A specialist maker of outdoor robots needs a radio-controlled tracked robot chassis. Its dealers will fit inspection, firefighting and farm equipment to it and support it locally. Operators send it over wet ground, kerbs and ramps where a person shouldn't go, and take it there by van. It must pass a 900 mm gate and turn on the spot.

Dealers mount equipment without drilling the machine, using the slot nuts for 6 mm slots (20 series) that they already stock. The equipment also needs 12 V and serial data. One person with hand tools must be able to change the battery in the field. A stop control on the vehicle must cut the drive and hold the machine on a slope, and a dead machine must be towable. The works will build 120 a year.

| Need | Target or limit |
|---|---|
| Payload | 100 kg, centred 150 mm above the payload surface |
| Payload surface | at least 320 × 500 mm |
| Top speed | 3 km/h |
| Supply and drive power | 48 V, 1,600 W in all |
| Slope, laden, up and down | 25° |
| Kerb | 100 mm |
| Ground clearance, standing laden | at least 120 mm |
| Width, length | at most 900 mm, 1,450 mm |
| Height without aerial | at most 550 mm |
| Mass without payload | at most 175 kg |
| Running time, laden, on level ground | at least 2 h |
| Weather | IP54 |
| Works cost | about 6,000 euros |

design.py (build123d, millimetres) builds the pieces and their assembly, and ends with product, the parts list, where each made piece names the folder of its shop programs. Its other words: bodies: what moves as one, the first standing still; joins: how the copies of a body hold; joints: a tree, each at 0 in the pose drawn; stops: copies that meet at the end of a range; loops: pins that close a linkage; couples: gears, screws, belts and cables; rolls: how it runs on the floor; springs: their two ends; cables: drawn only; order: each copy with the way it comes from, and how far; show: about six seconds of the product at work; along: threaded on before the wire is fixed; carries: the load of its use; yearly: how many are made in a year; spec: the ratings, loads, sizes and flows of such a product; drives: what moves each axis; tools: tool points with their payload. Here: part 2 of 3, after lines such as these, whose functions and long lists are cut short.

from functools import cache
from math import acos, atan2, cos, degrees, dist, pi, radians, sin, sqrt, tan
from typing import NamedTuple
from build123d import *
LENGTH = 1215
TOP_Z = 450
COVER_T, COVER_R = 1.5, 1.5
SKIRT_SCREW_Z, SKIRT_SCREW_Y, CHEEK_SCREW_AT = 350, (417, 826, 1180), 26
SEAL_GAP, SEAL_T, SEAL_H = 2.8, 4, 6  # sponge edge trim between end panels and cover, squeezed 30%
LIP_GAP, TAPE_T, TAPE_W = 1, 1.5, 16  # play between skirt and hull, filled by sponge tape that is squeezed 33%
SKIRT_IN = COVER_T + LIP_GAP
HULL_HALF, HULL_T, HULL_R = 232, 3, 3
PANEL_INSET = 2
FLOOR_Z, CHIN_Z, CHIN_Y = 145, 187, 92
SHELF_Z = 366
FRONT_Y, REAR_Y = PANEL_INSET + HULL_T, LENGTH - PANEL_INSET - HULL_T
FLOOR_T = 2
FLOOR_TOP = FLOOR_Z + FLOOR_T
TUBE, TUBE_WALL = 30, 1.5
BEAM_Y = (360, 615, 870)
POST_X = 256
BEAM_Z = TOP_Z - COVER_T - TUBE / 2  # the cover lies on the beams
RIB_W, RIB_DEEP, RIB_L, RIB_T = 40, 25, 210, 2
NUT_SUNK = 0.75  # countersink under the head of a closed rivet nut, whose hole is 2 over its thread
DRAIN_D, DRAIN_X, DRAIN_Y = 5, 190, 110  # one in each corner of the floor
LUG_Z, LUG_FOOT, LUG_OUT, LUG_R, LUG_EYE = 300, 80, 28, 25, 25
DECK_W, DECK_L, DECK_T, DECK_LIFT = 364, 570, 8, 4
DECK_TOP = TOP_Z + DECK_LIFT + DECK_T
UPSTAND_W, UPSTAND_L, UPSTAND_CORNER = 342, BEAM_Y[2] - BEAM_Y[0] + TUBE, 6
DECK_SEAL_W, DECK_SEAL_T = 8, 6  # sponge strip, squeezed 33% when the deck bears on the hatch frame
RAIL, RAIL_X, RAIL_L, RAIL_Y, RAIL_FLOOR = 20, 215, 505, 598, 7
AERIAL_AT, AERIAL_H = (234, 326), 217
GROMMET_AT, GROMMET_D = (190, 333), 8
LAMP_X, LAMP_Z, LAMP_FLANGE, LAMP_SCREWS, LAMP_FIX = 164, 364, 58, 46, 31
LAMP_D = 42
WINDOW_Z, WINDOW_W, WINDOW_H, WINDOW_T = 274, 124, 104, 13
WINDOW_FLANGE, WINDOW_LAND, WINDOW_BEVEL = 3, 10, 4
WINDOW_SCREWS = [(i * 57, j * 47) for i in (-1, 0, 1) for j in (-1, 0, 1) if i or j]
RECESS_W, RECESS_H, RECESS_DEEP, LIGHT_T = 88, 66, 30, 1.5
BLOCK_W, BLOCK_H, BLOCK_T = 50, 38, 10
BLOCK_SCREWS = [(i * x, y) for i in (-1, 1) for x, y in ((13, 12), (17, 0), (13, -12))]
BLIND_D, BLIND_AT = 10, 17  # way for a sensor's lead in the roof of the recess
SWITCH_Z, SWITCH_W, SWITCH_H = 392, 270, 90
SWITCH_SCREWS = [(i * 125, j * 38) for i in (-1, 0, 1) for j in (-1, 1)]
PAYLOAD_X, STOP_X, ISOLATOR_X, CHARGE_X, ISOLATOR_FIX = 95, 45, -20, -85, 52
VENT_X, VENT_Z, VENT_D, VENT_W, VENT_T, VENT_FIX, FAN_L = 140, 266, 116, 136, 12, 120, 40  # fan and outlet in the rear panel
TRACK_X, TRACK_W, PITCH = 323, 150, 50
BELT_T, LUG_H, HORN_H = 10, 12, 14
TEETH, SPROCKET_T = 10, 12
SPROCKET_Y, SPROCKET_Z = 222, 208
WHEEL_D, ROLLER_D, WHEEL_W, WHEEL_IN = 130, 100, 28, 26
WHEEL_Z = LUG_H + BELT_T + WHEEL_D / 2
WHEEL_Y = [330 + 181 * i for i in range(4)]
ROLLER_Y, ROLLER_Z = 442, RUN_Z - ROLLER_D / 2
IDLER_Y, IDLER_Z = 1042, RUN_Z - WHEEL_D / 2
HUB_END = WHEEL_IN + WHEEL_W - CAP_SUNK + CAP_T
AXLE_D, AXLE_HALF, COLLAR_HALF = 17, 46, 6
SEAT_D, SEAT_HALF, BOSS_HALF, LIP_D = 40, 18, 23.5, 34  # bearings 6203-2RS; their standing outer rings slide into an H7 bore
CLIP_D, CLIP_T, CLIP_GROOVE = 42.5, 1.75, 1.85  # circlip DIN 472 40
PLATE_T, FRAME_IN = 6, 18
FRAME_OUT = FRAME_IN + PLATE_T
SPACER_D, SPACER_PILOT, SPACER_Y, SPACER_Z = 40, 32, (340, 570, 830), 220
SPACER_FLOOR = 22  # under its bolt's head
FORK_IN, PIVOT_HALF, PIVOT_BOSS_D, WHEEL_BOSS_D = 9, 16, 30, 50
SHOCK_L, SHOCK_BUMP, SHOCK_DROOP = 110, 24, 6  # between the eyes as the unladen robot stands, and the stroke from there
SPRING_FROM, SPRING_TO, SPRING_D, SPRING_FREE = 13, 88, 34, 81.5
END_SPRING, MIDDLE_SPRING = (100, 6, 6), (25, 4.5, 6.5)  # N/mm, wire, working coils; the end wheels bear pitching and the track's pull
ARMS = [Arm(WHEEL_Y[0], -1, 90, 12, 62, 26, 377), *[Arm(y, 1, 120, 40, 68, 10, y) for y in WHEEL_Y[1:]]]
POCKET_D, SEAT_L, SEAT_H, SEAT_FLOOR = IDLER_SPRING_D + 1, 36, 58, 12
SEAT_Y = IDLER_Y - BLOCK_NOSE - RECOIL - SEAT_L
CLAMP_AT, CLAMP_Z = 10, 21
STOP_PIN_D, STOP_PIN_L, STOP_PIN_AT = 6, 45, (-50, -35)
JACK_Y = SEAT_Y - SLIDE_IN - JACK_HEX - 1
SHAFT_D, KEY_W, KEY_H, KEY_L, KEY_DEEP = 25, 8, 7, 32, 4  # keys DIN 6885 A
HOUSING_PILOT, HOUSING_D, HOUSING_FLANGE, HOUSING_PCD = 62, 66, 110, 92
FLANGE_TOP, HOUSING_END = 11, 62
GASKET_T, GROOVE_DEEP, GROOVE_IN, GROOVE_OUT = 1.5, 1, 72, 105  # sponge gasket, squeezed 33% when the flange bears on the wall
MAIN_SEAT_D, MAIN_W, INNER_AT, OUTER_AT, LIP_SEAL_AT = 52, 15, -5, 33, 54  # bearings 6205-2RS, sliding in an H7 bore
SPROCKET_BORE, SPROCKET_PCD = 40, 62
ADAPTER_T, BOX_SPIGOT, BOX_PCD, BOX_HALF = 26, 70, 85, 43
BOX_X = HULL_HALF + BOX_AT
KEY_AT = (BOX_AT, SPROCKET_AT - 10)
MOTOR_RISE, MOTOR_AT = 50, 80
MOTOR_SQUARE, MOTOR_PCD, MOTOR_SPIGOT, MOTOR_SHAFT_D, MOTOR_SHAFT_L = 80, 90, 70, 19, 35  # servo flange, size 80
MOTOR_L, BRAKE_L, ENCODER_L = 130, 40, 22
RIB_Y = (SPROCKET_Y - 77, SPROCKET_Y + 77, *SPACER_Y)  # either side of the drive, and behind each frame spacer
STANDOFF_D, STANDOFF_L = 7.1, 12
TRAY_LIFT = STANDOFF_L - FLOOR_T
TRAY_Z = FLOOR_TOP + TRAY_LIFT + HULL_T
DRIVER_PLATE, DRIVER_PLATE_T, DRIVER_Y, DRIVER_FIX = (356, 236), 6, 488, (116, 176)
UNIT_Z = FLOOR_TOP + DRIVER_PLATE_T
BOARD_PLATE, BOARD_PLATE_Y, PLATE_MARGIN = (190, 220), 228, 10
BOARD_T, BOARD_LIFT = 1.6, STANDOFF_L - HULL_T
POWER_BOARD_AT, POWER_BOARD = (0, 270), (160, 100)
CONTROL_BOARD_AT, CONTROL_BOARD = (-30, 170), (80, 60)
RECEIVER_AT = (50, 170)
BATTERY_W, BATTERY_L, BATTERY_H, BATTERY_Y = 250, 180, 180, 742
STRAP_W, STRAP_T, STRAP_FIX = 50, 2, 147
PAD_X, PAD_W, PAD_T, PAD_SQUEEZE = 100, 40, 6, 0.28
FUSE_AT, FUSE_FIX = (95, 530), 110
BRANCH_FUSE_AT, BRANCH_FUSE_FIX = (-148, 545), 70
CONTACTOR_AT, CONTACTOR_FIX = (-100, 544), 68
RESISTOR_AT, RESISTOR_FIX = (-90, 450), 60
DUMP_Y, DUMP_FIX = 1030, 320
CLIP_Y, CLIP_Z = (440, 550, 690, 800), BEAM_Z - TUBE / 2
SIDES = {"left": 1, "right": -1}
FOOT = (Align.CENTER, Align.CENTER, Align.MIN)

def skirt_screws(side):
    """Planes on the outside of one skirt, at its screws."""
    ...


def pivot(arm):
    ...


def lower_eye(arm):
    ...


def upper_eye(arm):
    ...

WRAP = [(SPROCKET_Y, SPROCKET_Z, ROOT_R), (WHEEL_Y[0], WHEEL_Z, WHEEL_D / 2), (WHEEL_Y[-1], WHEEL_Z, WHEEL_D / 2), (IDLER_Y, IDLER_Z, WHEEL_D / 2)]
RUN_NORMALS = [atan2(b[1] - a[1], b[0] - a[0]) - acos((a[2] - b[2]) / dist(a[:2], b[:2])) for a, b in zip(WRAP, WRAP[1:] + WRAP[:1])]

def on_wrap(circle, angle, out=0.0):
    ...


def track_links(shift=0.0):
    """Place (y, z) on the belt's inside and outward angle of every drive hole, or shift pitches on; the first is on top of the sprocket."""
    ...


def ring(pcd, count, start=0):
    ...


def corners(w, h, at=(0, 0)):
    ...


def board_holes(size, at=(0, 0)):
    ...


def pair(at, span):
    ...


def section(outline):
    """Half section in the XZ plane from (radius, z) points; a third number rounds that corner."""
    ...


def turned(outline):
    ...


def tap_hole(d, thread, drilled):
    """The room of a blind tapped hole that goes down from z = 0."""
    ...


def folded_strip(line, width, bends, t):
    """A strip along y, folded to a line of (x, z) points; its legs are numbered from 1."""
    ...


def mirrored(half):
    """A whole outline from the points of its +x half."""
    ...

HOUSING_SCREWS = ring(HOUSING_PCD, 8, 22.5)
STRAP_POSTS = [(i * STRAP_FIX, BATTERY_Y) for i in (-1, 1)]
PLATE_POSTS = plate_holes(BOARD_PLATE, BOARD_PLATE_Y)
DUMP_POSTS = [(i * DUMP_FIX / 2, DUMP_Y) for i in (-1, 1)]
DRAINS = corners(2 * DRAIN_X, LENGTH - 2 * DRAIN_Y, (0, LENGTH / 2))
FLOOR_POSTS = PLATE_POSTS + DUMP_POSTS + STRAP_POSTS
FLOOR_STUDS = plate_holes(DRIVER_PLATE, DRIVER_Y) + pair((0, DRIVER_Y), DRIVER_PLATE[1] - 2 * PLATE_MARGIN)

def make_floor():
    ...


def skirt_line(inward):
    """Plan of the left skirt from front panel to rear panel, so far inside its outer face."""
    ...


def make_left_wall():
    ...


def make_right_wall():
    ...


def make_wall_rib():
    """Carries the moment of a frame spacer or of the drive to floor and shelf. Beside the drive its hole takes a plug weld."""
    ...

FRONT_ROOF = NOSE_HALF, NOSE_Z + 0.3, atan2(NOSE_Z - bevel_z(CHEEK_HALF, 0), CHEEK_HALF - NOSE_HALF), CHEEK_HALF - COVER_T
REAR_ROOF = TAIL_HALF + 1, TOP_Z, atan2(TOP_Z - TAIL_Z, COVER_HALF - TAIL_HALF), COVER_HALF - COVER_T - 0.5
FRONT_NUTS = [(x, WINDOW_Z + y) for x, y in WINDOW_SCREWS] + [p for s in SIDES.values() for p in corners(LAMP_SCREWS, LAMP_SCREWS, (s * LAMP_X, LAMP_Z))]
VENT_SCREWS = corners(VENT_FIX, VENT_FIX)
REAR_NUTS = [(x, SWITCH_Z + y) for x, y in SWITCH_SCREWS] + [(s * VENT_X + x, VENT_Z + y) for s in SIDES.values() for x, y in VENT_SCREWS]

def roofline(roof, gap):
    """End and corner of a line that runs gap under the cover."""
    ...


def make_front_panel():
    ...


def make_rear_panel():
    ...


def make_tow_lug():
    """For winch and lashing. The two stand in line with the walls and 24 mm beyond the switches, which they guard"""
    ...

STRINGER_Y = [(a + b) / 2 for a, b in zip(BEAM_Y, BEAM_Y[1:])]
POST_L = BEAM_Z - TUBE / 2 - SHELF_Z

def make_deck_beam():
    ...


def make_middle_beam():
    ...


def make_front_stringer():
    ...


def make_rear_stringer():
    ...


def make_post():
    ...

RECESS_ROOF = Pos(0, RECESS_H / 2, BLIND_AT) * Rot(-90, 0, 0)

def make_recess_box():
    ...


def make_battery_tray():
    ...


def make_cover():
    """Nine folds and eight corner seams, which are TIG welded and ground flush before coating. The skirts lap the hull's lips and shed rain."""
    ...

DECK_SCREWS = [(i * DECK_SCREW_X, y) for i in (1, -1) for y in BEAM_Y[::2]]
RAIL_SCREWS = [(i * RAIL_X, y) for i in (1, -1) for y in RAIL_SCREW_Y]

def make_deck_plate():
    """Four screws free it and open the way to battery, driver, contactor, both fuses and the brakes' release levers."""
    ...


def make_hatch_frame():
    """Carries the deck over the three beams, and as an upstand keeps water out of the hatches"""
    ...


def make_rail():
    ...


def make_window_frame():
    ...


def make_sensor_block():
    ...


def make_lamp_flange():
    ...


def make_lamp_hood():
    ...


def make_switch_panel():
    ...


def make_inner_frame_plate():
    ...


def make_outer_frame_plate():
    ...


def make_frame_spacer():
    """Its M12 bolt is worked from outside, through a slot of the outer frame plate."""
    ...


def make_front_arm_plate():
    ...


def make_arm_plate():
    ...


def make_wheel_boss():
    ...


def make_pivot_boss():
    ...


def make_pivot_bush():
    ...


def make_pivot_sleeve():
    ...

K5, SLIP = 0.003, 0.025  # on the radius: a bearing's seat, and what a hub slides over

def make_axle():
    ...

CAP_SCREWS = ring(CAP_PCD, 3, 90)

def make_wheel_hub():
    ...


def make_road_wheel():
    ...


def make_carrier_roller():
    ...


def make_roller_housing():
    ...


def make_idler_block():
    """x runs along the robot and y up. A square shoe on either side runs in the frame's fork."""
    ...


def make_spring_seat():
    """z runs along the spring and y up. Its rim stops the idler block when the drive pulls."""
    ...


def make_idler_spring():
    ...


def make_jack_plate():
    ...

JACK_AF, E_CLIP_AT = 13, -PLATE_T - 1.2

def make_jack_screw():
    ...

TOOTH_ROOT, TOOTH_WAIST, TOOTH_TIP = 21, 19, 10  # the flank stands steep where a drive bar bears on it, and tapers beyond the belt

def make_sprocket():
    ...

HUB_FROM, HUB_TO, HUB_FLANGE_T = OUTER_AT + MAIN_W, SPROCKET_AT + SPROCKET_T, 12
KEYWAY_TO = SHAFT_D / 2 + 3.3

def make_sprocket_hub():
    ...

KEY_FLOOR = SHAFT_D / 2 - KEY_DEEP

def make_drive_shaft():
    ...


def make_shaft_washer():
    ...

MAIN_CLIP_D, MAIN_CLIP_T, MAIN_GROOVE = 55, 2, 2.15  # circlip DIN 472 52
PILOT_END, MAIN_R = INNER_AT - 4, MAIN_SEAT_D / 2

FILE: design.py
DRIVE_HOUSING = [(22, PILOT_END), (HOUSING_PILOT / 2 - 0.7, PILOT_END), (HOUSING_PILOT / 2 - SLIP, PILOT_END + 0.7), (HOUSING_PILOT / 2 - SLIP, 0), (HOUSING_FLANGE / 2, 0),
                 (HOUSING_FLANGE / 2, FLANGE_TOP - 1), (HOUSING_FLANGE / 2 - 1, FLANGE_TOP), (HOUSING_D / 2, FLANGE_TOP, 4), (HOUSING_D / 2, HOUSING_END - 1), (HOUSING_D / 2 - 1, HOUSING_END),
                 (MAIN_R + 0.5, HOUSING_END), (MAIN_R, HOUSING_END - 1), (MAIN_R, HUB_FROM + MAIN_GROOVE), (MAIN_CLIP_D / 2, HUB_FROM + MAIN_GROOVE),
                 (MAIN_CLIP_D / 2, HUB_FROM), (MAIN_R, HUB_FROM), (MAIN_R, INNER_AT), (22, INNER_AT)]


def make_drive_housing():
    with BuildPart() as housing:
        revolve(section(DRIVE_HOUSING), Axis.Z)
        with BuildSketch():
            Circle(GROOVE_OUT / 2)
            Circle(GROOVE_IN / 2, mode=Mode.SUBTRACT)
        extrude(amount=GROOVE_DEEP, mode=Mode.SUBTRACT)
        with Locations(*HOUSING_SCREWS):
            Hole(9 / 2)
    return housing.part


def make_housing_gasket():
    with BuildPart() as gasket:
        Cylinder((GROOVE_OUT - 0.5) / 2, GASKET_T, align=FOOT)
        Hole((GROOVE_IN + 1) / 2)
        with Locations(*HOUSING_SCREWS):
            Hole(8.5 / 2)
    return gasket.part


ADAPTER = [(BOX_SPIGOT / 2 + 0.5, 0), (HOUSING_FLANGE / 2 - 0.5, 0), (HOUSING_FLANGE / 2, 0.5), (HOUSING_FLANGE / 2, ADAPTER_T - 0.5), (HOUSING_FLANGE / 2 - 0.5, ADAPTER_T),
           (HOUSING_PILOT / 2 + 0.5, ADAPTER_T), (HOUSING_PILOT / 2, ADAPTER_T - 0.5), (HOUSING_PILOT / 2, 3), (BOX_SPIGOT / 2, 3), (BOX_SPIGOT / 2, 0.5)]
ADAPTER_SUNK, ADAPTER_TAP = 12, (8, 19, 23)
BOX_TAPS = ring(BOX_PCD, 4, 45)  # side face of a size 050 gearbox


def make_gearbox_adapter():
    hole = tap_hole(*ADAPTER_TAP)
    with BuildPart() as adapter:
        revolve(section(ADAPTER), Axis.Z)
        with Locations(*[(x, y, ADAPTER_T) for x, y in HOUSING_SCREWS]):
            add(hole, mode=Mode.SUBTRACT)
        with Locations(*[(x, y, ADAPTER_T) for x, y in BOX_TAPS]):
            CounterBoreHole(9 / 2, 14 / 2, ADAPTER_SUNK)
    return adapter.part


# ================================================================ carriers of the electrics
DRIVER_SCREWS = corners(*DRIVER_FIX, (0, DRIVER_Y))
BOARD_POSTS = board_holes(POWER_BOARD, POWER_BOARD_AT) + board_holes(CONTROL_BOARD, CONTROL_BOARD_AT)
UNIT_SCREWS = DRIVER_SCREWS + pair(FUSE_AT, FUSE_FIX) + pair(BRANCH_FUSE_AT, BRANCH_FUSE_FIX) + pair(CONTACTOR_AT, CONTACTOR_FIX) + pair(RESISTOR_AT, RESISTOR_FIX)
BATTERY_Z = FLOOR_TOP + LIGHT_T
STRAP_Z = BATTERY_Z + BATTERY_H + PAD_T * (1 - PAD_SQUEEZE)


def mounting_plate(size, t, y, fixings, holes, d):
    with BuildPart() as plate:
        with BuildSketch():
            RectangleRounded(*size, 6)
            for places, diameter in ((fixings, 6), (holes, d)):
                with Locations(*[(a, b - y) for a, b in places]):
                    Circle(diameter / 2, mode=Mode.SUBTRACT)
        extrude(amount=t)
    return plate.part


def make_board_plate():
    return mounting_plate(BOARD_PLATE, HULL_T, BOARD_PLATE_Y, PLATE_POSTS, BOARD_POSTS, 4.2)  # M3 self-clinching standoffs


def make_driver_plate():
    """Lies flat on the floor in heat paste, under the front hatch, and spreads the driver's heat into the hull."""
    return mounting_plate(DRIVER_PLATE, DRIVER_PLATE_T, DRIVER_Y, FLOOR_STUDS, UNIT_SCREWS, 4)  # M4


def make_battery_strap():
    leg, foot = BATTERY_W / 2 + 10, FLOOR_TOP + TRAY_LIFT + STRAP_T
    with BuildPart() as strap:
        add(folded_strip(mirrored([(STRAP_FIX + 10, foot), (leg, foot), (leg, STRAP_Z + STRAP_T)]), STRAP_W, [(3, 2), (3, 4), (2, 1), (4, 5)], STRAP_T))
        with Locations((-STRAP_FIX, 0, foot), (STRAP_FIX, 0, foot)):
            Hole(6.6 / 2, STRAP_T)
    return strap.part


def make_battery_pad():
    with BuildPart() as pad:
        Box(PAD_W, STRAP_W, PAD_T, align=FOOT)
    return pad.part


def circuit_board(size):
    with BuildPart() as board:
        Box(*size, BOARD_T, align=FOOT)
        with Locations(*board_holes(size)):
            Hole(3.2 / 2)
    return board.part


def make_power_board():
    return circuit_board(POWER_BOARD)


def make_control_board():
    return circuit_board(CONTROL_BOARD)


# ================================================================ bought: standard parts
KEY_SIZE = {3: 2.5, 4: 3, 5: 4, 6: 5, 8: 6, 12: 10}
NUT_AF = {3: 5.5, 5: 8, 8: 13, 10: 16}


def shank(d, length):
    return [(0, -length), (d / 2 - 0.4, -length), (d / 2, 0.4 - length)]


def socket_screw(outline, af, deep):
    with BuildPart() as screw:
        revolve(section(outline), Axis.Z)
        with BuildSketch(Plane.XY.offset(outline[-1][1])):
            RegularPolygon(af / 2, 6, major_radius=False)
        extrude(amount=-deep, mode=Mode.SUBTRACT)
    return screw.part


def cap_screw(d, length):
    r = {3: 5.5, 4: 7, 5: 8.5, 6: 10, 8: 13, 12: 18}[d] / 2
    return socket_screw(shank(d, length) + [(d / 2, 0), (r, 0), (r, 0.9 * d), (r - 0.1 * d, d), (0, d)], KEY_SIZE[d], 0.55 * d)


def button_screw(d, length):
    r, h = {3: 5.7, 4: 7.6, 5: 9.5, 6: 10.5}[d] / 2, 0.55 * d
    return socket_screw(shank(d, length) + [(d / 2, 0), (r, 0), (r, 0.15 * h), (0.9 * r, 0.4 * h), (0.44 * r, h), (0, h)], {3: 2, 4: 2.5, 5: 3, 6: 4}[d], 0.6 * h)


def countersunk_screw(d, length):
    return socket_screw(shank(d, length) + [(d / 2, -0.62 * d), (1.12 * d, 0), (0, 0)], 5, 3.5)


def hex_bolt(d, length):
    with BuildPart() as bolt:
        with BuildSketch():
            RegularPolygon(NUT_AF[d] / 2, 6, major_radius=False)
        extrude(amount=0.64 * d)
        revolve(section(shank(d, length) + [(d / 2, 0), (0, 0)]), Axis.Z)
    return bolt.part


def lock_nut(d):
    metal, whole = {3: (2.4, 4), 5: (4.7, 6.2), 8: (6.8, 9.2), 10: (8.4, 11.4)}[d]
    with BuildPart() as nut:
        with BuildSketch():
            RegularPolygon(NUT_AF[d] / 2, 6, major_radius=False)
        extrude(amount=metal)
        Cylinder(NUT_AF[d] * 0.46, whole, align=FOOT)
        Hole(d / 2)
    return nut.part


def tube_piece(bore, outside, length):
    return turned([(bore / 2, 0), (outside / 2, 0), (outside / 2, length), (bore / 2, length)])


def circlip(groove_d, width, t):
    with BuildPart() as clip:
        with BuildSketch():
            Circle(groove_d / 2)
            Circle(groove_d / 2 - width, mode=Mode.SUBTRACT)
            with Locations((-5.5, groove_d / 2 - width - 0.5), (5.5, groove_d / 2 - width - 0.5)):
                Circle(2.8)
                Circle(1.2, mode=Mode.SUBTRACT)
            Rectangle(6, groove_d, align=(Align.CENTER, Align.MIN), mode=Mode.SUBTRACT)
        extrude(amount=t)
    return clip.part


def make_e_clip():
    with BuildPart() as clip:
        with BuildSketch():
            Circle(16 / 2)
            Circle(8 / 2, mode=Mode.SUBTRACT)
            Rectangle(10, 6.8, align=(Align.MIN, Align.CENTER), mode=Mode.SUBTRACT)
        extrude(amount=1)
    return clip.part


def make_key():
    with BuildPart() as key:
        with BuildSketch(Plane.YZ.offset(KEY_FLOOR)):
            SlotOverall(KEY_L, KEY_W, rotation=90)
        extrude(amount=KEY_H)
    return key.part


def make_lip_seal():
    return turned([(22, 0), (26, 0), (26, 7), (20.6, 7), (20, 5), (20, 3.5), (21.5, 2), (22, 5), (24, 5), (24, 1), (22, 1)])


def closed_nut(d, flange=0):
    """Closed-end rivet nut with a flush head, or a flange that high; its bulge is left out"""
    r = d / 2
    head = [(r + 1, 0), (d, 0), (d, flange)] if flange else [(r + 1, -NUT_SUNK), (r + 1 + NUT_SUNK, 0)]
    return turned([(0, -18), (r + 1, -18), *head, (r + 0.3, flange), (r + 0.3, -5), (r, -5), (r, -15), (0, -15)])


def pin(d, length):
    return turned([(0, 0), (d / 2, 0), (d / 2, length - 0.6), (d / 2 - 0.6, length), (0, length)])


def make_floor_standoff():
    return turned([(0, 0), (STANDOFF_D / 2, 0), (STANDOFF_D / 2, STANDOFF_L), (5 / 2, STANDOFF_L), (5 / 2, 4), (0, 4)])


def make_weld_nut():
    with BuildPart() as nut:
        with BuildSketch():
            RegularPolygon(19 / 2, 6, major_radius=False)
        extrude(amount=10)
        Cylinder(14.7 / 2, 2 * 1.4)
        Hole(12 / 2)
    return nut.part


def grommet(d, t, bore):
    """For a hole of diameter d in a sheet that lies under z = 0."""
    r = d / 2
    return turned([(bore / 2, -t - 1), (r + 1.5, -t - 1), (r + 1.5, -t), (r, -t), (r, 0), (r + 1.5, 0), (r + 1.5, 1), (bore / 2, 1)])


def make_grommet():
    return grommet(GROMMET_D, COVER_T, 2)


def make_blind_grommet():
    return grommet(BLIND_D, LIGHT_T, 0)


def make_drain_plug():
    return grommet(DRAIN_D, FLOOR_T, 0)


def make_skirt_seal():
    """It is punched for the flanges of the rivet nuts, on which the screws clamp the skirt."""
    with BuildPart() as tape:
        with BuildSketch():
            Polygon(*skirt_line(SKIRT_IN - TAPE_T), *reversed(skirt_line(SKIRT_IN)), align=None)
        extrude(amount=TAPE_W / 2, both=True)
        with Locations(*[Pos(0, 0, -SKIRT_SCREW_Z) * plane.location for plane in skirt_screws(1)]):
            Hole(11 / 2, 4)
    return tape.part


def make_deck_seal():
    with BuildPart() as strip:
        with BuildSketch():
            for out, mode in ((DECK_SEAL_W, Mode.ADD), (0, Mode.SUBTRACT)):
                RectangleRounded(UPSTAND_W + 2 * out, UPSTAND_L + 2 * out, UPSTAND_CORNER + out, mode=mode)
        extrude(amount=DECK_SEAL_T)
    return strip.part


def edge_trim(roof):
    """One length, laid round the corners of an end panel: a channel that grips the edge, and a sponge bead on it."""
    band = lambda top, bottom: mirrored(roofline(roof, top)) + mirrored(roofline(roof, bottom))[::-1]
    with BuildPart() as trim:
        for top, bottom, wide, mode in ((SEAL_GAP - SEAL_T, SEAL_GAP + SEAL_H, HULL_T + 2 * PANEL_INSET, Mode.ADD), (SEAL_GAP, SEAL_GAP + SEAL_H + 1, HULL_T, Mode.SUBTRACT)):
            with BuildSketch():
                Polygon(*band(top, bottom), align=None)
            extrude(amount=wide / 2, both=True, mode=mode)
    return trim.part


def make_front_seal():
    return edge_trim(FRONT_ROOF)


def make_rear_seal():
    return edge_trim(REAR_ROOF)


def make_panel_nut():
    with BuildPart() as nut:
        with BuildSketch():
            RegularPolygon(26 / 2, 6, major_radius=False)
        extrude(amount=4)
        Hole(22 / 2)
    return nut.part


def make_cable_clip():
    with BuildPart() as clip:
        Box(28, 28, 2, align=FOOT)
        Box(8, 34, 20, align=FOOT)
        with Locations((0, 0, 2)):
            Box(8, 31, 16.5, align=FOOT, mode=Mode.SUBTRACT)
    return clip.part


# ================================================================ bought: track
def make_track():
    """x runs along the robot and y up. Each link has a drive hole, two guide horns and two siped lugs, each with a knob at its inner end.
    Between the holes the rubber bulges over the forged steel bars that take the sprocket's teeth."""
    half = TRACK_W / 2
    with BuildPart() as bulge:
        with BuildSketch():
            Polygon((-11, BELT_T - 3), (11, BELT_T - 3), (7, BELT_T + 4), (-7, BELT_T + 4), align=None)
        extrude(amount=11, both=True)
    with BuildPart() as link:  # y points out of the belt, from its inside
        for s in (1, -1):
            for z, shift, length, high in ((24, 0, 17, LUG_H), (46, 2, 17, LUG_H), (half - 1, 7, 15, LUG_H - 8)):
                with BuildSketch(Plane.XY.offset(s * z)):
                    Polygon((shift - length / 2 - 3, BELT_T - 3), (shift + length / 2 + 3, BELT_T - 3), (shift + length / 2 - 2, BELT_T + high), (shift - length / 2 + 2, BELT_T + high), align=None)
            loft(ruled=True)
            with BuildSketch(Plane.YZ):
                with Locations(*[(BELT_T + LUG_H - max(z - 46, 0) * 8 / (half - 47), s * z) for z in range(29, 62, 7)]):
                    Rectangle(2, 2, rotation=45)
            extrude(amount=20, both=True, mode=Mode.SUBTRACT)
            with BuildSketch(Plane.XY.offset(s * 13)):
                Polygon((-15, BELT_T - 4), (15, BELT_T - 4), (10, BELT_T + LUG_H), (-10, BELT_T + LUG_H), align=None)
            extrude(amount=s * 11.5)
            for y, length, near, far in ((1, 24, 9, 24), (-HORN_H, 10, 11, 17)):
                with BuildSketch(Plane.XZ.offset(-y)):
                    with Locations((0, s * (near + far) / 2)):
                        Rectangle(length, far - near)
            loft()
    links, bars = ([Pos(y, z) * Rot(0, 0, degrees(angle) - 90) for y, z, angle in track_links(shift)] for shift in (0, 0.5))
    with BuildPart() as track:
        with BuildSketch():
            for out, mode in ((BELT_T, Mode.ADD), (0, Mode.SUBTRACT)):
                with BuildLine():
                    for k, circle in enumerate(WRAP):
                        first, last = RUN_NORMALS[k - 1], RUN_NORMALS[k]
                        middle = first + (last - first) % (2 * pi) / 2
                        ThreePointArc(*[on_wrap(circle, a, out) for a in (first, middle, last)])
                        Line(on_wrap(circle, last, out), on_wrap(WRAP[(k + 1) % 4], last, out))
                make_face(mode=mode)
        extrude(amount=half, both=True)
        with Locations(*links):
            Box(TOOTH_ROOT + 4, 3 * BELT_T, SPROCKET_T + 4, mode=Mode.SUBTRACT)
            add(link.part)
        with Locations(*bars):
            add(bulge.part)
        Box(2 * LENGTH, LUG_H, TRACK_W, align=(Align.CENTER, Align.MAX, Align.CENTER), mode=Mode.SUBTRACT)  # the ground flattens the lugs
    return track.part


# ================================================================ bought: shock absorber; z runs from the upper eye to the lower. Each eye and its bush are one solid
GLAND_AT, PISTON_T = 50, 6
PISTON_AT = GLAND_AT - SHOCK_DROOP - PISTON_T


def make_shock_body():
    floor = PISTON_AT - SHOCK_BUMP
    with BuildPart() as body:
        revolve(section([(0, 6), (7, 6), (10, SPRING_FROM - 3), (SPRING_D / 2, SPRING_FROM - 3), (SPRING_D / 2, SPRING_FROM), (10, SPRING_FROM), (10, GLAND_AT + 6),
                         (4.05, GLAND_AT + 6), (4.05, GLAND_AT), (8, GLAND_AT), (8, floor), (0, floor)]), Axis.Z)
        Cylinder(10, 15, rotation=(0, 90, 0))
        Cylinder(7, 2 * FRAME_IN - 0.2, rotation=(0, 90, 0))
        Cylinder(8.15 / 2, 2 * FRAME_IN, rotation=(0, 90, 0), mode=Mode.SUBTRACT)
    return body.part


def make_shock_rod():
    with BuildPart() as rod:
        revolve(section([(0, PISTON_AT), (7.95, PISTON_AT), (7.95, PISTON_AT + PISTON_T), (4, PISTON_AT + PISTON_T), (4, SPRING_TO - 7), (8, SPRING_TO - 7), (10, SPRING_TO),
                         (SPRING_D / 2, SPRING_TO), (SPRING_D / 2, SPRING_TO + 3), (7, SPRING_TO + 3), (7, SHOCK_L - 5), (0, SHOCK_L - 5)]), Axis.Z)
        with Locations((0, 0, SHOCK_L)):
            Cylinder(9, 2 * FORK_IN - 0.2, rotation=(0, 90, 0))
            Cylinder(8.15 / 2, 2 * FORK_IN, rotation=(0, 90, 0), mode=Mode.SUBTRACT)
    return rod.part


def coil_spring(wire, coils):
    """Its closed and ground end coils are drawn as one open coil"""
    length = SPRING_TO - SPRING_FROM - wire
    with BuildPart() as spring:
        with BuildLine():
            coil = Helix(length / (coils + 1), length, (SPRING_D - wire) / 2, center=(0, 0, wire / 2))
        with BuildSketch(Plane(coil @ 0, z_dir=coil % 0)):
            Circle(wire / 2)
        sweep(is_frenet=True)
    return spring.part


# ================================================================ bought: gearbox (z is its output axis, x points to the motor) and motor (z from its flange)
ALONG_INPUT = Plane((0, MOTOR_RISE, 0), x_dir=(0, 1, 0), z_dir=(1, 0, 0))
MOTOR_TAPS = ring(MOTOR_PCD, 4, 45)
MOTOR_R = MOTOR_SHAFT_D / 2


def make_gearbox_case():
    with BuildPart() as case:
        with BuildSketch():
            with Locations((0, 12)):
                RectangleRounded(112, 136, 16)
        extrude(amount=BOX_HALF - 5, both=True)
        with Locations(*[(0, y, 0) for y in (58, 66, 74)]):
            with Locations((0, 0, BOX_HALF - 5), (0, 0, 5 - BOX_HALF)):
                Box(80, 4, 6, mode=Mode.SUBTRACT)  # cooling grooves
        Cylinder(51, 2 * BOX_HALF)
        Cylinder(BOX_SPIGOT / 2 - SLIP, 2 * BOX_HALF + 5)
        with BuildSketch(ALONG_INPUT):
            Circle(30)
        extrude(amount=MOTOR_AT)
        with BuildSketch(ALONG_INPUT.offset(MOTOR_AT)):
            RectangleRounded(MOTOR_SQUARE, MOTOR_SQUARE, 8)
            with Locations(*MOTOR_TAPS):
                Circle(6 / 2, mode=Mode.SUBTRACT)  # M6
        extrude(amount=-12)
        Cylinder(40, 22, mode=Mode.SUBTRACT)
        Hole(40.1 / 2)
        with Locations(ALONG_INPUT.location):
            add(turned([(0, -40), (10.05, -40), (10.05, 40), (15.05, 40), (15.05, MOTOR_AT - 3.5), (MOTOR_SPIGOT / 2, MOTOR_AT - 3.5), (MOTOR_SPIGOT / 2, MOTOR_AT), (0, MOTOR_AT)]), mode=Mode.SUBTRACT)
        with Locations(*[(x, y, s * (BOX_HALF - 7)) for x, y in BOX_TAPS for s in (1, -1)]):
            Cylinder(8 / 2, 14, mode=Mode.SUBTRACT)  # M8
    return case.part


def make_gearbox_output():
    with BuildPart() as output:
        Cylinder(40 / 2, 2 * BOX_HALF + 6)
        Cylinder(39, 21.8)
        Hole(SHAFT_D / 2)
        Box(KEYWAY_TO, KEY_W, 2 * BOX_HALF + 6, align=(Align.MIN, Align.CENTER, Align.CENTER), mode=Mode.SUBTRACT)
    return output.part


def make_gearbox_input():
    """In the motor's frame: the pinion shaft with a keyed socket for the motor's shaft."""
    with BuildPart() as shaft:
        revolve(section([(0, -MOTOR_AT - 39.9), (10, -MOTOR_AT - 39.9), (10, 40.1 - MOTOR_AT), (15, 40.1 - MOTOR_AT), (15, -5), (MOTOR_R, -5), (MOTOR_R, -MOTOR_SHAFT_L), (0, -MOTOR_SHAFT_L)]), Axis.Z)
        with Locations((0, 0, -MOTOR_SHAFT_L)):
            Box(MOTOR_R + 2.8, 6, MOTOR_SHAFT_L, align=(Align.MIN, Align.CENTER, Align.MIN), mode=Mode.SUBTRACT)
    return shaft.part


def make_motor_stator():
    with BuildPart() as stator:
        with BuildSketch():
            RectangleRounded(MOTOR_SQUARE, MOTOR_SQUARE, 8)
            with Locations(*MOTOR_TAPS):
                Circle(6.6 / 2, mode=Mode.SUBTRACT)
        extrude(amount=10)
        with BuildSketch() as body:
            Rectangle(MOTOR_SQUARE, MOTOR_SQUARE)
            chamfer(body.vertices(), 24)
        extrude(amount=MOTOR_L)
        with Locations((0, 0, -3)):
            Cylinder(MOTOR_SPIGOT / 2 - SLIP, 3, align=FOOT)
        with Locations((MOTOR_SQUARE / 2 + 9, 0, MOTOR_L - 30)):
            Box(18, 34, 40)  # phase socket
        revolve(section([(0, -3), (10.05, -3), (10.05, 18), (26, 18), (26, MOTOR_L - 14), (7.55, MOTOR_L - 14), (7.55, MOTOR_L), (0, MOTOR_L)]), Axis.Z, mode=Mode.SUBTRACT)
    return stator.part


def make_motor_rotor():
    disc, end = MOTOR_L + 8, MOTOR_L + BRAKE_L + 10
    with BuildPart() as rotor:
        revolve(section([(0, -MOTOR_SHAFT_L), (MOTOR_R, -MOTOR_SHAFT_L), (MOTOR_R, -4), (10, -4), (10, 18.1), (25.5, 18.1), (25.5, MOTOR_L - 14.1), (7.5, MOTOR_L - 14.1), (7.5, disc), (32, disc), (32, disc + 6),
                         (4, disc + 6), (4, end), (0, end)]), Axis.Z)
        with Locations((0, 0, 2 - MOTOR_SHAFT_L)):
            Box(MOTOR_R + 2.5, 6, 25, align=(Align.MIN, Align.CENTER, Align.MIN))
    return rotor.part


def make_motor_brake():
    with BuildPart() as brake:
        revolve(section([(8, 0), (39, 0), (39, BRAKE_L - 3), (36, BRAKE_L), (5, BRAKE_L), (5, 14.3), (33, 14.3), (33, 7.7), (8, 7.7)]), Axis.Z)
        with Locations((43, 0, BRAKE_L / 2)):
            Box(14, 14, 14)  # socket
        with BuildSketch(Plane.YZ.offset(37)):
            with Locations((0, BRAKE_L - 8)):
                Rectangle(12, 4)
        extrude(amount=58)  # release lever, for towing a dead robot
    return brake.part


def make_motor_encoder():
    with BuildPart() as encoder:
        revolve(section([(4.5, 0), (30, 0), (30, ENCODER_L - 3), (27, ENCODER_L), (0, ENCODER_L), (0, 11), (4.5, 11)]), Axis.Z)
        with Locations((34, 0, ENCODER_L / 2)):
            Box(14, 16, 14)  # socket
    return encoder.part


# ================================================================ bought: electrics
def make_lamp():
    with BuildPart() as lamp:
        revolve(section([(0, -30), (LAMP_D / 2 - 3, -30), (LAMP_D / 2, -26), (LAMP_D / 2, 0), (10, 0), (10, HULL_T + 1), (6, HULL_T + 4, 6), (0, HULL_T + 4)]), Axis.Z)
        with Locations(*ring(LAMP_FIX, 2)):
            Hole(4 / 2, 10)  # M4
    return lamp.part


def make_aerial():
    """The turns of its loading coil are drawn as rings"""
    coil = [point for z in range(77, 108, 4) for point in ((1.6, z), (2.5, z + 1), (2.5, z + 3))]
    return turned([(0, 0), (14, 0), (14, 3), (4, 7), (3.5, 33), (1, 36), (1, 75), *coil, (1.2, 110), (1.2, AERIAL_H), (0, AERIAL_H)])


CELL_PORTS = {"plus": (100, 60), "minus": (-100, 60), "charge": (40, 74)}


def make_battery():
    with BuildPart() as pack:
        Box(BATTERY_W, BATTERY_L, BATTERY_H, align=FOOT)
        fillet(pack.edges(), 4)
        with Locations((*CELL_PORTS["plus"], BATTERY_H), (*CELL_PORTS["minus"], BATTERY_H)):
            Cylinder(12, 10, align=FOOT)  # insulated poles
        with Locations((*CELL_PORTS["charge"], BATTERY_H)):
            Box(22, 14, 10, align=FOOT)
        with Locations((0, -45, BATTERY_H), (0, 45, BATTERY_H)):
            Box(130, 16, 42, align=FOOT)  # a handle on either side of the strap
            Box(110, 16, 32, align=FOOT, mode=Mode.SUBTRACT)
    return pack.part


DRIVER_H = 50
DRIVER_POLES = {"left": (45, 70), "minus": (15, 70), "plus": (-15, 70), "right": (-45, 70), "dump": (15, 0)}
DRIVER_PORTS = {"left": (40, -70), "can": (0, -70), "right": (-40, -70), "enable": (15, -45)}


def make_motor_driver():
    with BuildPart() as driver:
        Box(130, 190, 5, align=FOOT)
        Box(126, 162, DRIVER_H - 10, align=FOOT)
        with Locations(*corners(*DRIVER_FIX)):
            Hole(4.5 / 2)
        with Locations(*[(*p, DRIVER_H - 10) for p in DRIVER_POLES.values()]):
            Box(24, 16, 10, align=FOOT)
        with Locations(*[(*p, DRIVER_H - 10) for p in DRIVER_PORTS.values()]):
            Box(26, 10, 10, align=FOOT)
    return driver.part


def make_receiver():
    with BuildPart() as receiver:
        Box(32, 50, 15, align=FOOT)
        fillet(receiver.edges().filter_by(Axis.Z), 3)
        with Locations((0, -18, 15)):
            Box(24, 8, 3, align=FOOT)
        with Locations((0, 18, 15)):
            Cylinder(3, 3, align=FOOT)
    return receiver.part


def footed(w, span, t):
    with BuildPart() as foot:
        with BuildSketch():
            RectangleRounded(w, span + 12, 4)
            with Locations(*pair((0, 0), span)):
                Circle(4.5 / 2, mode=Mode.SUBTRACT)
        extrude(amount=t)
    return foot.part


def make_fuse():
    with BuildPart() as holder:
        add(footed(34, FUSE_FIX, 5))
        Box(34, 92, 18, align=FOOT)
        Box(22, 36, 28, align=FOOT)
        with Locations(*pair((0, 0), 62)):
            Cylinder(9, 34, align=FOOT)
    return holder.part


def make_branch_fuse():
    with BuildPart() as holder:
        add(footed(20, BRANCH_FUSE_FIX, 5))
        Box(20, 54, 14, align=FOOT)
        Box(14, 24, 32, align=FOOT)
        with Locations(*pair((0, 0), 40)):
            Cylinder(4, 22, align=FOOT)
    return holder.part


def make_contactor():
    with BuildPart() as contactor:
        add(footed(24, CONTACTOR_FIX, 5))
        Cylinder(27, 58, align=FOOT)
        with Locations(*pair((0, 0), 28)):
            Cylinder(8, 70, align=FOOT)
        with Locations((18, 0, 58)):
            Box(8, 12, 6, align=FOOT)  # coil socket
    return contactor.part


def make_precharge_resistor():
    with BuildPart() as resistor:
        add(footed(20, RESISTOR_FIX, 5))
        Box(20, 46, 16, align=FOOT)
        with Locations(*pair((0, 0), 34)):
            Box(4, 2, 22, align=FOOT)
    return resistor.part


def make_stop_button():
    return turned([(0, -45), (10, -45), (10, -16), (11, -16), (11, 0), (15, 0), (15, 5), (9, 7), (9, 14), (20, 14), (20, 21), (12, 26, 10), (0, 26)])


def make_panel_socket():
    return turned([(0, -24), (9, -24), (9, -14), (11, -14), (11, 0), (14, 0), (14, 3), (12, 3), (12, 13), (11, 14), (0, 14)])


def make_brake_resistor():
    with BuildPart() as resistor:
        Box(DUMP_FIX + 20, 50, 2, align=FOOT)
        Box(DUMP_FIX - 20, 60, 30, align=FOOT)
        with Locations((-DUMP_FIX / 2, 0), (DUMP_FIX / 2, 0)):
            Hole(5.5 / 2)
    return resistor.part


def make_outlet_filter():
    """Louvres that shed rain; the filter mat behind them is left out"""
    with BuildPart() as grille:
        with BuildSketch():
            RectangleRounded(VENT_W, VENT_W, 6)
        extrude(amount=VENT_T)
        Cylinder(VENT_D / 2 - 3, 4, align=FOOT, mode=Mode.SUBTRACT)
        with Locations(*[Pos(0, y, VENT_T - 4) * Rot(35, 0, 0) for y in range(-45, 46, 10)]):
            Box(100, 5, 14, mode=Mode.SUBTRACT)
        with Locations(*[(x, y, VENT_T) for x, y in VENT_SCREWS]):
            CounterBoreHole(4.5 / 2, 9 / 2, VENT_T - HULL_T)
    return grille.part


def make_fan():
    """Its impeller is left out"""
    with BuildPart() as fan:
        add(make_outlet_filter())
        with BuildSketch():
            Circle(VENT_D / 2 - 1)
            Circle(VENT_D / 2 - 3, mode=Mode.SUBTRACT)
        extrude(amount=-FAN_L)
        with Locations((0, 0, -FAN_L)):
            Cylinder(22, FAN_L - 8, align=FOOT)
            with PolarLocations(0, 2, 45, 180):
                Box(VENT_D - 4, 6, 4, align=FOOT)
    return fan.part


def make_isolator():
    with BuildPart() as isolator:
        with Locations((0, 0, -34)):
            Box(66, 56, 34, align=FOOT)
        fillet(isolator.edges().filter_by(Axis.Z), 6)
        Cylinder(18, 12, align=FOOT)
        Box(10, 34, 26, align=FOOT)
        with Locations((-16, 0, -46), (16, 0, -46)):
            Cylinder(8, 12, align=FOOT)
        with Locations(*ring(ISOLATOR_FIX, 2)):
            Hole(4 / 2, 10)  # M4
    return isolator.part


# ================================================================ places
def across(x, y, z, way=1):
    """A piece's z across the robot, its x along it."""
    return Plane((x, y, z), x_dir=(0, 1, 0), z_dir=(way, 0, 0)).location


def upright(y, x=0, z=0, way=-1):
    """A piece's z out of the front (or rear) face, its y up."""
    return Plane((x, y, z), x_dir=(-way, 0, 0), z_dir=(0, way, 0)).location


def up(z):
    return Pos(0, 0, z)


FLIP = Rot(180, 0, 0)
UNITS = [(s, arm) for s in SIDES.values() for arm in ARMS]  # the eight suspension units
ENDS = (0, 3)  # the arms with the stiff springs
AXLES = [*[(y, WHEEL_Z) for y in WHEEL_Y], (IDLER_Y, IDLER_Z), (ROLLER_Y, ROLLER_Z)]
# Every seat opens outward, but for the right idler block's: it is the left one's twin, so its circlip faces the hull.
axles = [across(s * TRACK_X, y, z, 1 if y == IDLER_Y else s) for s in SIDES.values() for y, z in AXLES]
hubs = [axle * turn for axle in axles for turn in (Pos(), FLIP)]
arms = [Plane((s * TRACK_X, *pivot(arm)), x_dir=(0, arm.way * cos(radians(arm.slope)), -sin(radians(arm.slope))), z_dir=(arm.way, 0, 0)).location for s, arm in UNITS]
pivots = [across(s * TRACK_X, *pivot(arm), s) for s, arm in UNITS]
tops = [across(s * TRACK_X, *upper_eye(arm), s) for s, arm in UNITS]
eyes = [across(s * TRACK_X, *lower_eye(arm), s) for s, arm in UNITS]
shocks = [Plane(top.position, x_dir=(1, 0, 0), z_dir=eye.position - top.position).location for top, eye in zip(tops, eyes)]
end_shocks, middle_shocks = ([place for u, place in enumerate(shocks) if (u % 4 in ENDS) == end] for end in (True, False))
idlers = axles[4::6]
seats = [upright(SEAT_Y, s * TRACK_X, IDLER_Z, 1) for s in SIDES.values()]
clamps = [across(s * TRACK_X, SEAT_Y + CLAMP_AT, IDLER_Z + z, s) for s in SIDES.values() for z in (CLAMP_Z, -CLAMP_Z)]
jacks = [upright(JACK_Y, s * TRACK_X, IDLER_Z, 1) for s in SIDES.values()]
spacers = [across(s * HULL_HALF, y, SPACER_Z, s) for s in SIDES.values() for y in SPACER_Y]
drives = [across(s * HULL_HALF, SPROCKET_Y, SPROCKET_Z, s) for s in SIDES.values()]
boxes = [across(s * BOX_X, SPROCKET_Y, SPROCKET_Z) for s in SIDES.values()]
motors = [box * ALONG_INPUT.location * up(MOTOR_AT) for box in boxes]
lamps = [upright(PANEL_INSET, s * LAMP_X, LAMP_Z) for s in SIDES.values()]
window = upright(PANEL_INSET, 0, WINDOW_Z)
recess = upright(FRONT_Y + RECESS_DEEP, 0, WINDOW_Z)
switches = upright(LENGTH - PANEL_INSET, 0, SWITCH_Z, 1)
vents = [upright(LENGTH - PANEL_INSET, s * VENT_X, VENT_Z, 1) for s in SIDES.values()]
ribs = [Plane((s * (HULL_HALF - HULL_T), y, FLOOR_TOP + RIB_L / 2), x_dir=(0, -s, 0), z_dir=(-s, 0, 0)).location for s in SIDES.values() for y in RIB_Y]
BOARD_Z = TRAY_Z + BOARD_LIFT

if __name__ == "__main__":
    deck_beam, front_stringer, rear_stringer, post = make_deck_beam(), make_front_stringer(), make_rear_stringer(), make_post()
    rail, wall_rib, lamp_flange, lamp_hood = make_rail(), make_wall_rib(), make_lamp_flange(), make_lamp_hood()
    inner_frame, outer_frame, frame_spacer, battery_pad = make_inner_frame_plate(), make_outer_frame_plate(), make_frame_spacer(), make_battery_pad()
    arm_plate, wheel_boss, pivot_boss, pivot_bush, pivot_sleeve = make_arm_plate(), make_wheel_boss(), make_pivot_boss(), make_pivot_bush(), make_pivot_sleeve()
    axle, wheel_hub, road_wheel, carrier_roller, roller_housing = make_axle(), make_wheel_hub(), make_road_wheel(), make_carrier_roller(), make_roller_housing()
    front_arm_plate, spring_seat, idler_spring, stop_pin = make_front_arm_plate(), make_spring_seat(), make_idler_spring(), pin(STOP_PIN_D, STOP_PIN_L)
    tow_lug, skirt_seal, panel_socket, floor_stud, drain_plug = make_tow_lug(), make_skirt_seal(), make_panel_socket(), pin(5, 16), make_drain_plug()
    idler_block, jack_plate, jack_screw, e_clip = make_idler_block(), make_jack_plate(), make_jack_screw(), make_e_clip()
    sprocket, sprocket_hub, drive_shaft, shaft_washer = make_sprocket(), make_sprocket_hub(), make_drive_shaft(), make_shaft_washer()
    drive_housing, housing_gasket, gearbox_adapter = make_drive_housing(), make_housing_gasket(), make_gearbox_adapter()
    track, shock_body, shock_rod, end_spring, middle_spring = make_track(), make_shock_body(), make_shock_rod(), coil_spring(*END_SPRING[1:]), coil_spring(*MIDDLE_SPRING[1:])
    gearbox_case, gearbox_output, gearbox_input = make_gearbox_case(), make_gearbox_output(), make_gearbox_input()
    stator, rotor, brake, encoder = make_motor_stator(), make_motor_rotor(), make_motor_brake(), make_motor_encoder()
    wheel_inner, wheel_outer, wheel_clip = tube_piece(17, 24.4, 12), tube_piece(25, 40, 12), circlip(CLIP_D, 3.9, CLIP_T)
    main_inner, main_outer, main_clip = tube_piece(25, 33.6, 15), tube_piece(34.2, 52, 15), circlip(MAIN_CLIP_D, 4.7, MAIN_CLIP_T)
    key, lip_seal, rivet_nut, lamp, panel_nut, cable_clip = make_key(), make_lip_seal(), closed_nut(6), make_lamp(), make_panel_nut(), make_cable_clip()
    floor_standoff, board_standoff, weld_nut, m4_closed, m5_closed = make_floor_standoff(), tube_piece(3, 4.2, STANDOFF_L), make_weld_nut(), closed_nut(4), closed_nut(5, LIP_GAP)
    m3x8, m3x16, m4x8, m4x16, m4x10_cap = button_screw(3, 8), cap_screw(3, 16), button_screw(4, 8), button_screw(4, 16), cap_screw(4, 10)
    m5x16, m5x8, m6x20, m6x25, m6x20_cap = button_screw(5, 16), cap_screw(5, 8), button_screw(6, 20), button_screw(6, 25), cap_screw(6, 20)
    m8x16, m8x25, m8x30, m8x40, m8x60, m8x25_sunk = cap_screw(8, 16), cap_screw(8, 25), cap_screw(8, 30), cap_screw(8, 40), cap_screw(8, 60), countersunk_screw(8, 25)
    m10x65, m12x40, m3_nut, m5_nut, m8_nut, m10_nut = hex_bolt(10, 65), cap_screw(12, 40), lock_nut(3), lock_nut(5), lock_nut(8), lock_nut(10)
    assembly = Compound(children=[
        Location() * make_floor(),  # Floor-1
        Location() * make_left_wall(),  # Left wall-1
        Location() * make_right_wall(),  # Right wall-1
        upright(FRONT_Y) * make_front_panel(),  # Front panel-1
        upright(REAR_Y, way=1) * make_rear_panel(),  # Rear panel-1
        *[across(s * (HULL_HALF - PLATE_T / 2) - PLATE_T / 2, LENGTH - PANEL_INSET, LUG_Z) * tow_lug for s in SIDES.values()],  # Tow lug
        recess * make_recess_box(),  # Recess box-1
        recess * RECESS_ROOF * make_blind_grommet(),  # Blind grommet-1
        Pos(0, BATTERY_Y, FLOOR_TOP) * make_battery_tray(),  # Battery tray-1
        *[place * wall_rib for place in ribs],  # Wall rib
        *[place * FLIP * up(HULL_T + RIB_T) * weld_nut for place in spacers],  # Weld nut
        *[Pos(s * POST_X, y, SHELF_Z + POST_L / 2) * Rot(0, -s * 90, 0) * post for s in SIDES.values() for y in BEAM_Y],  # Post
        *[Pos(0, y, BEAM_Z) * deck_beam for y in BEAM_Y[::2]],  # Deck beam
        Pos(0, BEAM_Y[1], BEAM_Z) * make_middle_beam(),  # Middle beam-1
        *[Pos(s * RAIL_X, STRINGER_Y[0], BEAM_Z) * Rot(0, 0, 90) * front_stringer for s in SIDES.values()],  # Front stringer
        *[Pos(s * RAIL_X, STRINGER_Y[1], BEAM_Z) * Rot(0, 0, 90) * rear_stringer for s in SIDES.values()],  # Rear stringer
        *[Pos(x, y, BEAM_Z + TUBE / 2) * rivet_nut for x, y in DECK_SCREWS + RAIL_SCREWS],  # Rivet nut
        *[Pos(x, y, FLOOR_Z) * floor_standoff for x, y in FLOOR_POSTS],  # Floor standoff
        *[Pos(x, y, FLOOR_Z) * floor_stud for x, y in FLOOR_STUDS],  # Floor stud
        *[Pos(x, y, FLOOR_TOP) * drain_plug for x, y in DRAINS],  # Drain plug
        *[plane.offset(-SKIRT_IN).location * m5_closed for s in SIDES.values() for plane in skirt_screws(s)],  # Skirt nut
        *[upright(PANEL_INSET, x, z) * m4_closed for x, z in FRONT_NUTS],  # Front nut
        *[upright(LENGTH - PANEL_INSET, x, z, 1) * m4_closed for x, z in REAR_NUTS],  # Rear nut
        Location() * make_cover(),  # Cover-1
        *[plane.location * m5x16 for s in SIDES.values() for plane in skirt_screws(s)],  # Skirt screw
        *[up(SKIRT_SCREW_Z) * Rot(0, 90 - 90 * s, 0) * skirt_seal for s in SIDES.values()],  # Skirt seal
        upright(FRONT_Y - HULL_T / 2) * make_front_seal(),  # Front seal-1
        upright(REAR_Y + HULL_T / 2) * make_rear_seal(),  # Rear seal-1
        Pos(*GROMMET_AT, TOP_Z) * make_grommet(),  # Grommet-1
        Pos(0, BEAM_Y[1], TOP_Z) * make_hatch_frame(),  # Hatch frame-1
        Pos(0, BEAM_Y[1], TOP_Z) * make_deck_seal(),  # Deck seal-1
        Pos(0, BEAM_Y[1], TOP_Z + DECK_LIFT) * make_deck_plate(),  # Deck plate-1
        *[Pos(x, y, DECK_TOP) * m6x25 for x, y in DECK_SCREWS],  # Deck screw
        *[Pos(s * RAIL_X, RAIL_Y, TOP_Z) * Rot(0, 0, 90) * rail for s in SIDES.values()],  # Rail
        *[Pos(x, y, TOP_Z + RAIL_FLOOR) * m6x20 for x, y in RAIL_SCREWS],  # Rail screw
        Pos(*AERIAL_AT, TOP_Z) * make_aerial(),  # Aerial-1
        window * make_window_frame(),  # Window frame-1
        *[window * Pos(x, y, WINDOW_FLANGE) * m4x16 for x, y in WINDOW_SCREWS],  # Window screw
        recess * up(LIGHT_T) * make_sensor_block(),  # Sensor block-1
        *[recess * Pos(x, y, LIGHT_T + BLOCK_T - 3) * m3x16 for x, y in BLOCK_SCREWS],  # Block screw
        *[recess * Pos(x, y, 0) * FLIP * m3_nut for x, y in BLOCK_SCREWS],  # Block nut
        *[place * lamp_flange for place in lamps],  # Lamp flange
        *[place * up(HULL_T) * lamp_hood for place in lamps],  # Lamp hood
        *[place * lamp for place in lamps],  # Lamp
        *[place * Pos(x, y, HULL_T) * m4x8 for place in lamps for x, y in ring(LAMP_FIX, 2)],  # Lamp screw
        *[place * Pos(x, y, HULL_T) * m4x16 for place in lamps for x, y in corners(LAMP_SCREWS, LAMP_SCREWS)],  # Flange screw
        switches * make_switch_panel(),  # Switch panel-1
        *[switches * Pos(x, y, HULL_T) * m4x16 for x, y in SWITCH_SCREWS],  # Panel screw
        *[switches * Pos(ISOLATOR_X + x, y, HULL_T) * m4x8 for x, y in ring(ISOLATOR_FIX, 2)],  # Isolator screw
        switches * Pos(STOP_X, 0, HULL_T) * make_stop_button(),  # Stop button-1
        switches * Pos(CHARGE_X, 0, HULL_T) * panel_socket,  # Charge socket-1
        switches * Pos(PAYLOAD_X, 0, HULL_T) * panel_socket,  # Payload socket-1
        switches * Pos(ISOLATOR_X, 0, 0) * make_isolator(),  # Isolator-1
        *[switches * Pos(x, 0, 0) * FLIP * panel_nut for x in (STOP_X, CHARGE_X, PAYLOAD_X)],  # Panel nut
        vents[0] * make_outlet_filter(),  # Outlet filter-1
        vents[1] * make_fan(),  # Fan-1
        *[place * Pos(x, y, HULL_T) * m4x16 for place in vents for x, y in VENT_SCREWS],  # Vent screw
        *[across(s * (TRACK_X - FRAME_IN - PLATE_T / 2) - PLATE_T / 2, 0, 0) * inner_frame for s in SIDES.values()],  # Inner frame plate
        *[across(s * (TRACK_X + FRAME_IN + PLATE_T / 2) - PLATE_T / 2, 0, 0) * outer_frame for s in SIDES.values()],  # Outer frame plate
        *[place * frame_spacer for place in spacers],  # Frame spacer
        *[place * up(SPACER_FLOOR) * m12x40 for place in spacers],  # Frame bolt
        *[place * up(z) * front_arm_plate for place in arms[::4] for z in (FORK_IN, -FORK_IN - PLATE_T)],  # Front arm plate
        *[place * up(z) * arm_plate for u, place in enumerate(arms) if u % 4 for z in (FORK_IN, -FORK_IN - PLATE_T)],  # Arm plate
        *[across(s * TRACK_X, arm.wheel_y, WHEEL_Z, s) * wheel_boss for s, arm in UNITS],  # Wheel boss
        *[place * pivot_boss for place in pivots],  # Pivot boss
        *[place * turn * up(PIVOT_HALF) * pivot_bush for place in pivots for turn in (Pos(), FLIP)],  # Pivot bush
        *[place * pivot_sleeve for place in pivots],  # Pivot sleeve
        *[place * up(FRAME_OUT) * m10x65 for place in pivots],  # Pivot bolt
        *[place * FLIP * up(FRAME_OUT) * m10_nut for place in pivots],  # Pivot nut
        *[place * shock_body for place in end_shocks],  # End shock body
        *[place * shock_rod for place in end_shocks],  # End shock rod
        *[place * up(SPRING_FROM) * end_spring for place in end_shocks],  # End shock spring
        *[place * shock_body for place in middle_shocks],  # Shock body
        *[place * shock_rod for place in middle_shocks],  # Shock rod
        *[place * up(SPRING_FROM) * middle_spring for place in middle_shocks],  # Shock spring
        *[place * up(FRAME_OUT) * m8x60 for place in tops],  # Shock bolt
        *[place * FLIP * up(FRAME_OUT) * m8_nut for place in tops],  # Shock nut
        *[place * up(FORK_IN + PLATE_T) * m8x40 for place in eyes],  # Eye bolt
        *[place * FLIP * up(FORK_IN + PLATE_T) * m8_nut for place in eyes],  # Eye nut
        *[place * axle for place in axles],  # Axle
        *[place * up(COLLAR_HALF) * wheel_inner for place in hubs],  # Wheel bearing inner
        *[place * up(COLLAR_HALF) * wheel_outer for place in hubs],  # Wheel bearing outer
        *[place * up(SEAT_HALF) * wheel_clip for place in axles],  # Wheel circlip
        *[place * wheel_hub for place in hubs],  # Wheel hub
        *[place * up(WHEEL_IN) * road_wheel for k, place in enumerate(hubs) if k % 12 < 10],  # Road wheel
        *[place * up(WHEEL_IN) * carrier_roller for k, place in enumerate(hubs) if k % 12 >= 10],  # Carrier roller
        *[place * Pos(x, y, HUB_END) * m4x16 for place in hubs for x, y in CAP_SCREWS],  # Hub screw
        *[place * up(HUB_END) * m8x25_sunk for place in hubs],  # Axle screw
        *[place * Rot(0, 0, 90 - 90 * s) * roller_housing for place, s in zip(axles[5::6], SIDES.values())],  # Roller housing
        *[place * idler_block for place in idlers],  # Idler block
        *[place * Pos(*STOP_PIN_AT, -STOP_PIN_L / 2) * stop_pin for place in idlers],  # Stop pin
        *[place * spring_seat for place in seats],  # Spring seat
        *[place * up(SEAT_FLOOR) * idler_spring for place in seats],  # Idler spring
        *[place * up(FRAME_OUT) * m8x60 for place in clamps],  # Clamp bolt
        *[place * FLIP * up(FRAME_OUT) * m8_nut for place in clamps],  # Clamp nut
        *[place * up(-PLATE_T) * jack_plate for place in jacks],  # Jack plate
        *[place * jack_screw for place in jacks],  # Jack screw
        *[place * up(E_CLIP_AT + 0.05) * e_clip for place in jacks],  # Jack clip
        *[across(s * TRACK_X, 0, 0) * track for s in SIDES.values()],  # Track
        *[across(s * TRACK_X - SPROCKET_T / 2, SPROCKET_Y, SPROCKET_Z) * sprocket for s in SIDES.values()],  # Sprocket
        *[place * sprocket_hub for place in drives],  # Sprocket hub
        *[place * Pos(x, y, HUB_TO) * m8x25 for place in drives for x, y in ring(SPROCKET_PCD, 6)],  # Sprocket screw
        *[place * drive_shaft for place in drives],  # Drive shaft
        *[place * up(z) * key for place in drives for z in KEY_AT],  # Key
        *[place * up(HUB_TO) * shaft_washer for place in drives],  # Shaft washer
        *[place * up(HUB_TO + HULL_T) * m8x16 for place in drives],  # Shaft screw
        *[place * up(z) * main_inner for place in drives for z in (INNER_AT, OUTER_AT)],  # Drive bearing inner
        *[place * up(z) * main_outer for place in drives for z in (INNER_AT, OUTER_AT)],  # Drive bearing outer
        *[place * up(HUB_FROM) * main_clip for place in drives],  # Drive circlip
        *[place * up(LIP_SEAL_AT) * lip_seal for place in drives],  # Lip seal
        *[place * drive_housing for place in drives],  # Drive housing
        *[place * up(GROOVE_DEEP - GASKET_T) * housing_gasket for place in drives],  # Housing gasket
        *[place * Pos(x, y, FLANGE_TOP) * m8x30 for place in drives for x, y in HOUSING_SCREWS],  # Housing screw
        *[place * up(-HULL_T - ADAPTER_T) * gearbox_adapter for place in drives],  # Gearbox adapter
        *[place * Pos(x, y, -HULL_T - ADAPTER_SUNK) * m8x25 for place in drives for x, y in BOX_TAPS],  # Adapter screw
        *[place * gearbox_case for place in boxes],  # Gearbox case
        *[place * gearbox_output for place in boxes],  # Gearbox output
        *[place * gearbox_input for place in motors],  # Gearbox input
        *[place * stator for place in motors],  # Motor stator
        *[place * rotor for place in motors],  # Motor rotor
        *[place * up(MOTOR_L) * brake for place in motors],  # Motor brake
        *[place * up(MOTOR_L + BRAKE_L) * encoder for place in motors],  # Motor encoder
        *[place * Pos(x, y, 10) * m6x20_cap for place in motors for x, y in MOTOR_TAPS],  # Motor screw
        Pos(0, BOARD_PLATE_Y, TRAY_Z - HULL_T) * make_board_plate(),  # Board plate-1
        Pos(0, DRIVER_Y, FLOOR_TOP) * make_driver_plate(),  # Driver plate-1
        *[Pos(x, y, UNIT_Z) * m5_nut for x, y in FLOOR_STUDS],  # Stud nut
        *[Pos(x, y, TRAY_Z) * m5x8 for x, y in PLATE_POSTS],  # Plate screw
        *[Pos(x, y, TRAY_Z - HULL_T) * board_standoff for x, y in BOARD_POSTS],  # Board standoff
        Pos(*POWER_BOARD_AT, BOARD_Z) * make_power_board(),  # Power board-1
        Pos(*CONTROL_BOARD_AT, BOARD_Z) * make_control_board(),  # Control board-1
        *[Pos(x, y, BOARD_Z + BOARD_T) * m3x8 for x, y in BOARD_POSTS],  # Board screw
        Pos(0, DRIVER_Y, UNIT_Z) * make_motor_driver(),  # Motor driver-1
        Pos(*RECEIVER_AT, TRAY_Z) * make_receiver(),  # Receiver-1
        Pos(*FUSE_AT, UNIT_Z) * make_fuse(),  # Main fuse-1
        Pos(*BRANCH_FUSE_AT, UNIT_Z) * make_branch_fuse(),  # Branch fuse-1
        Pos(*CONTACTOR_AT, UNIT_Z) * make_contactor(),  # Contactor-1
        Pos(*RESISTOR_AT, UNIT_Z) * make_precharge_resistor(),  # Precharge resistor-1
        *[Pos(x, y, UNIT_Z + 5) * m4x10_cap for x, y in UNIT_SCREWS],  # Unit screw
        Pos(0, DUMP_Y, FLOOR_TOP + TRAY_LIFT) * make_brake_resistor(),  # Brake resistor-1
        *[Pos(x, y, FLOOR_TOP + TRAY_LIFT + 2) * m5x8 for x, y in DUMP_POSTS],  # Resistor screw
        Pos(0, BATTERY_Y, BATTERY_Z) * make_battery(),  # Battery-1
        *[Pos(s * PAD_X, BATTERY_Y, STRAP_Z - PAD_T) * battery_pad for s in SIDES.values()],  # Battery pad
        Pos(0, BATTERY_Y, 0) * make_battery_strap(),  # Battery strap-1
        *[Pos(x, y, FLOOR_TOP + TRAY_LIFT + STRAP_T) * m5x8 for x, y in STRAP_POSTS],  # Strap screw
        *[Pos(s * RAIL_X, y, CLIP_Z) * Rot(180, 0, 90) * cable_clip for s in SIDES.values() for y in CLIP_Y],  # Cable clip
    ])
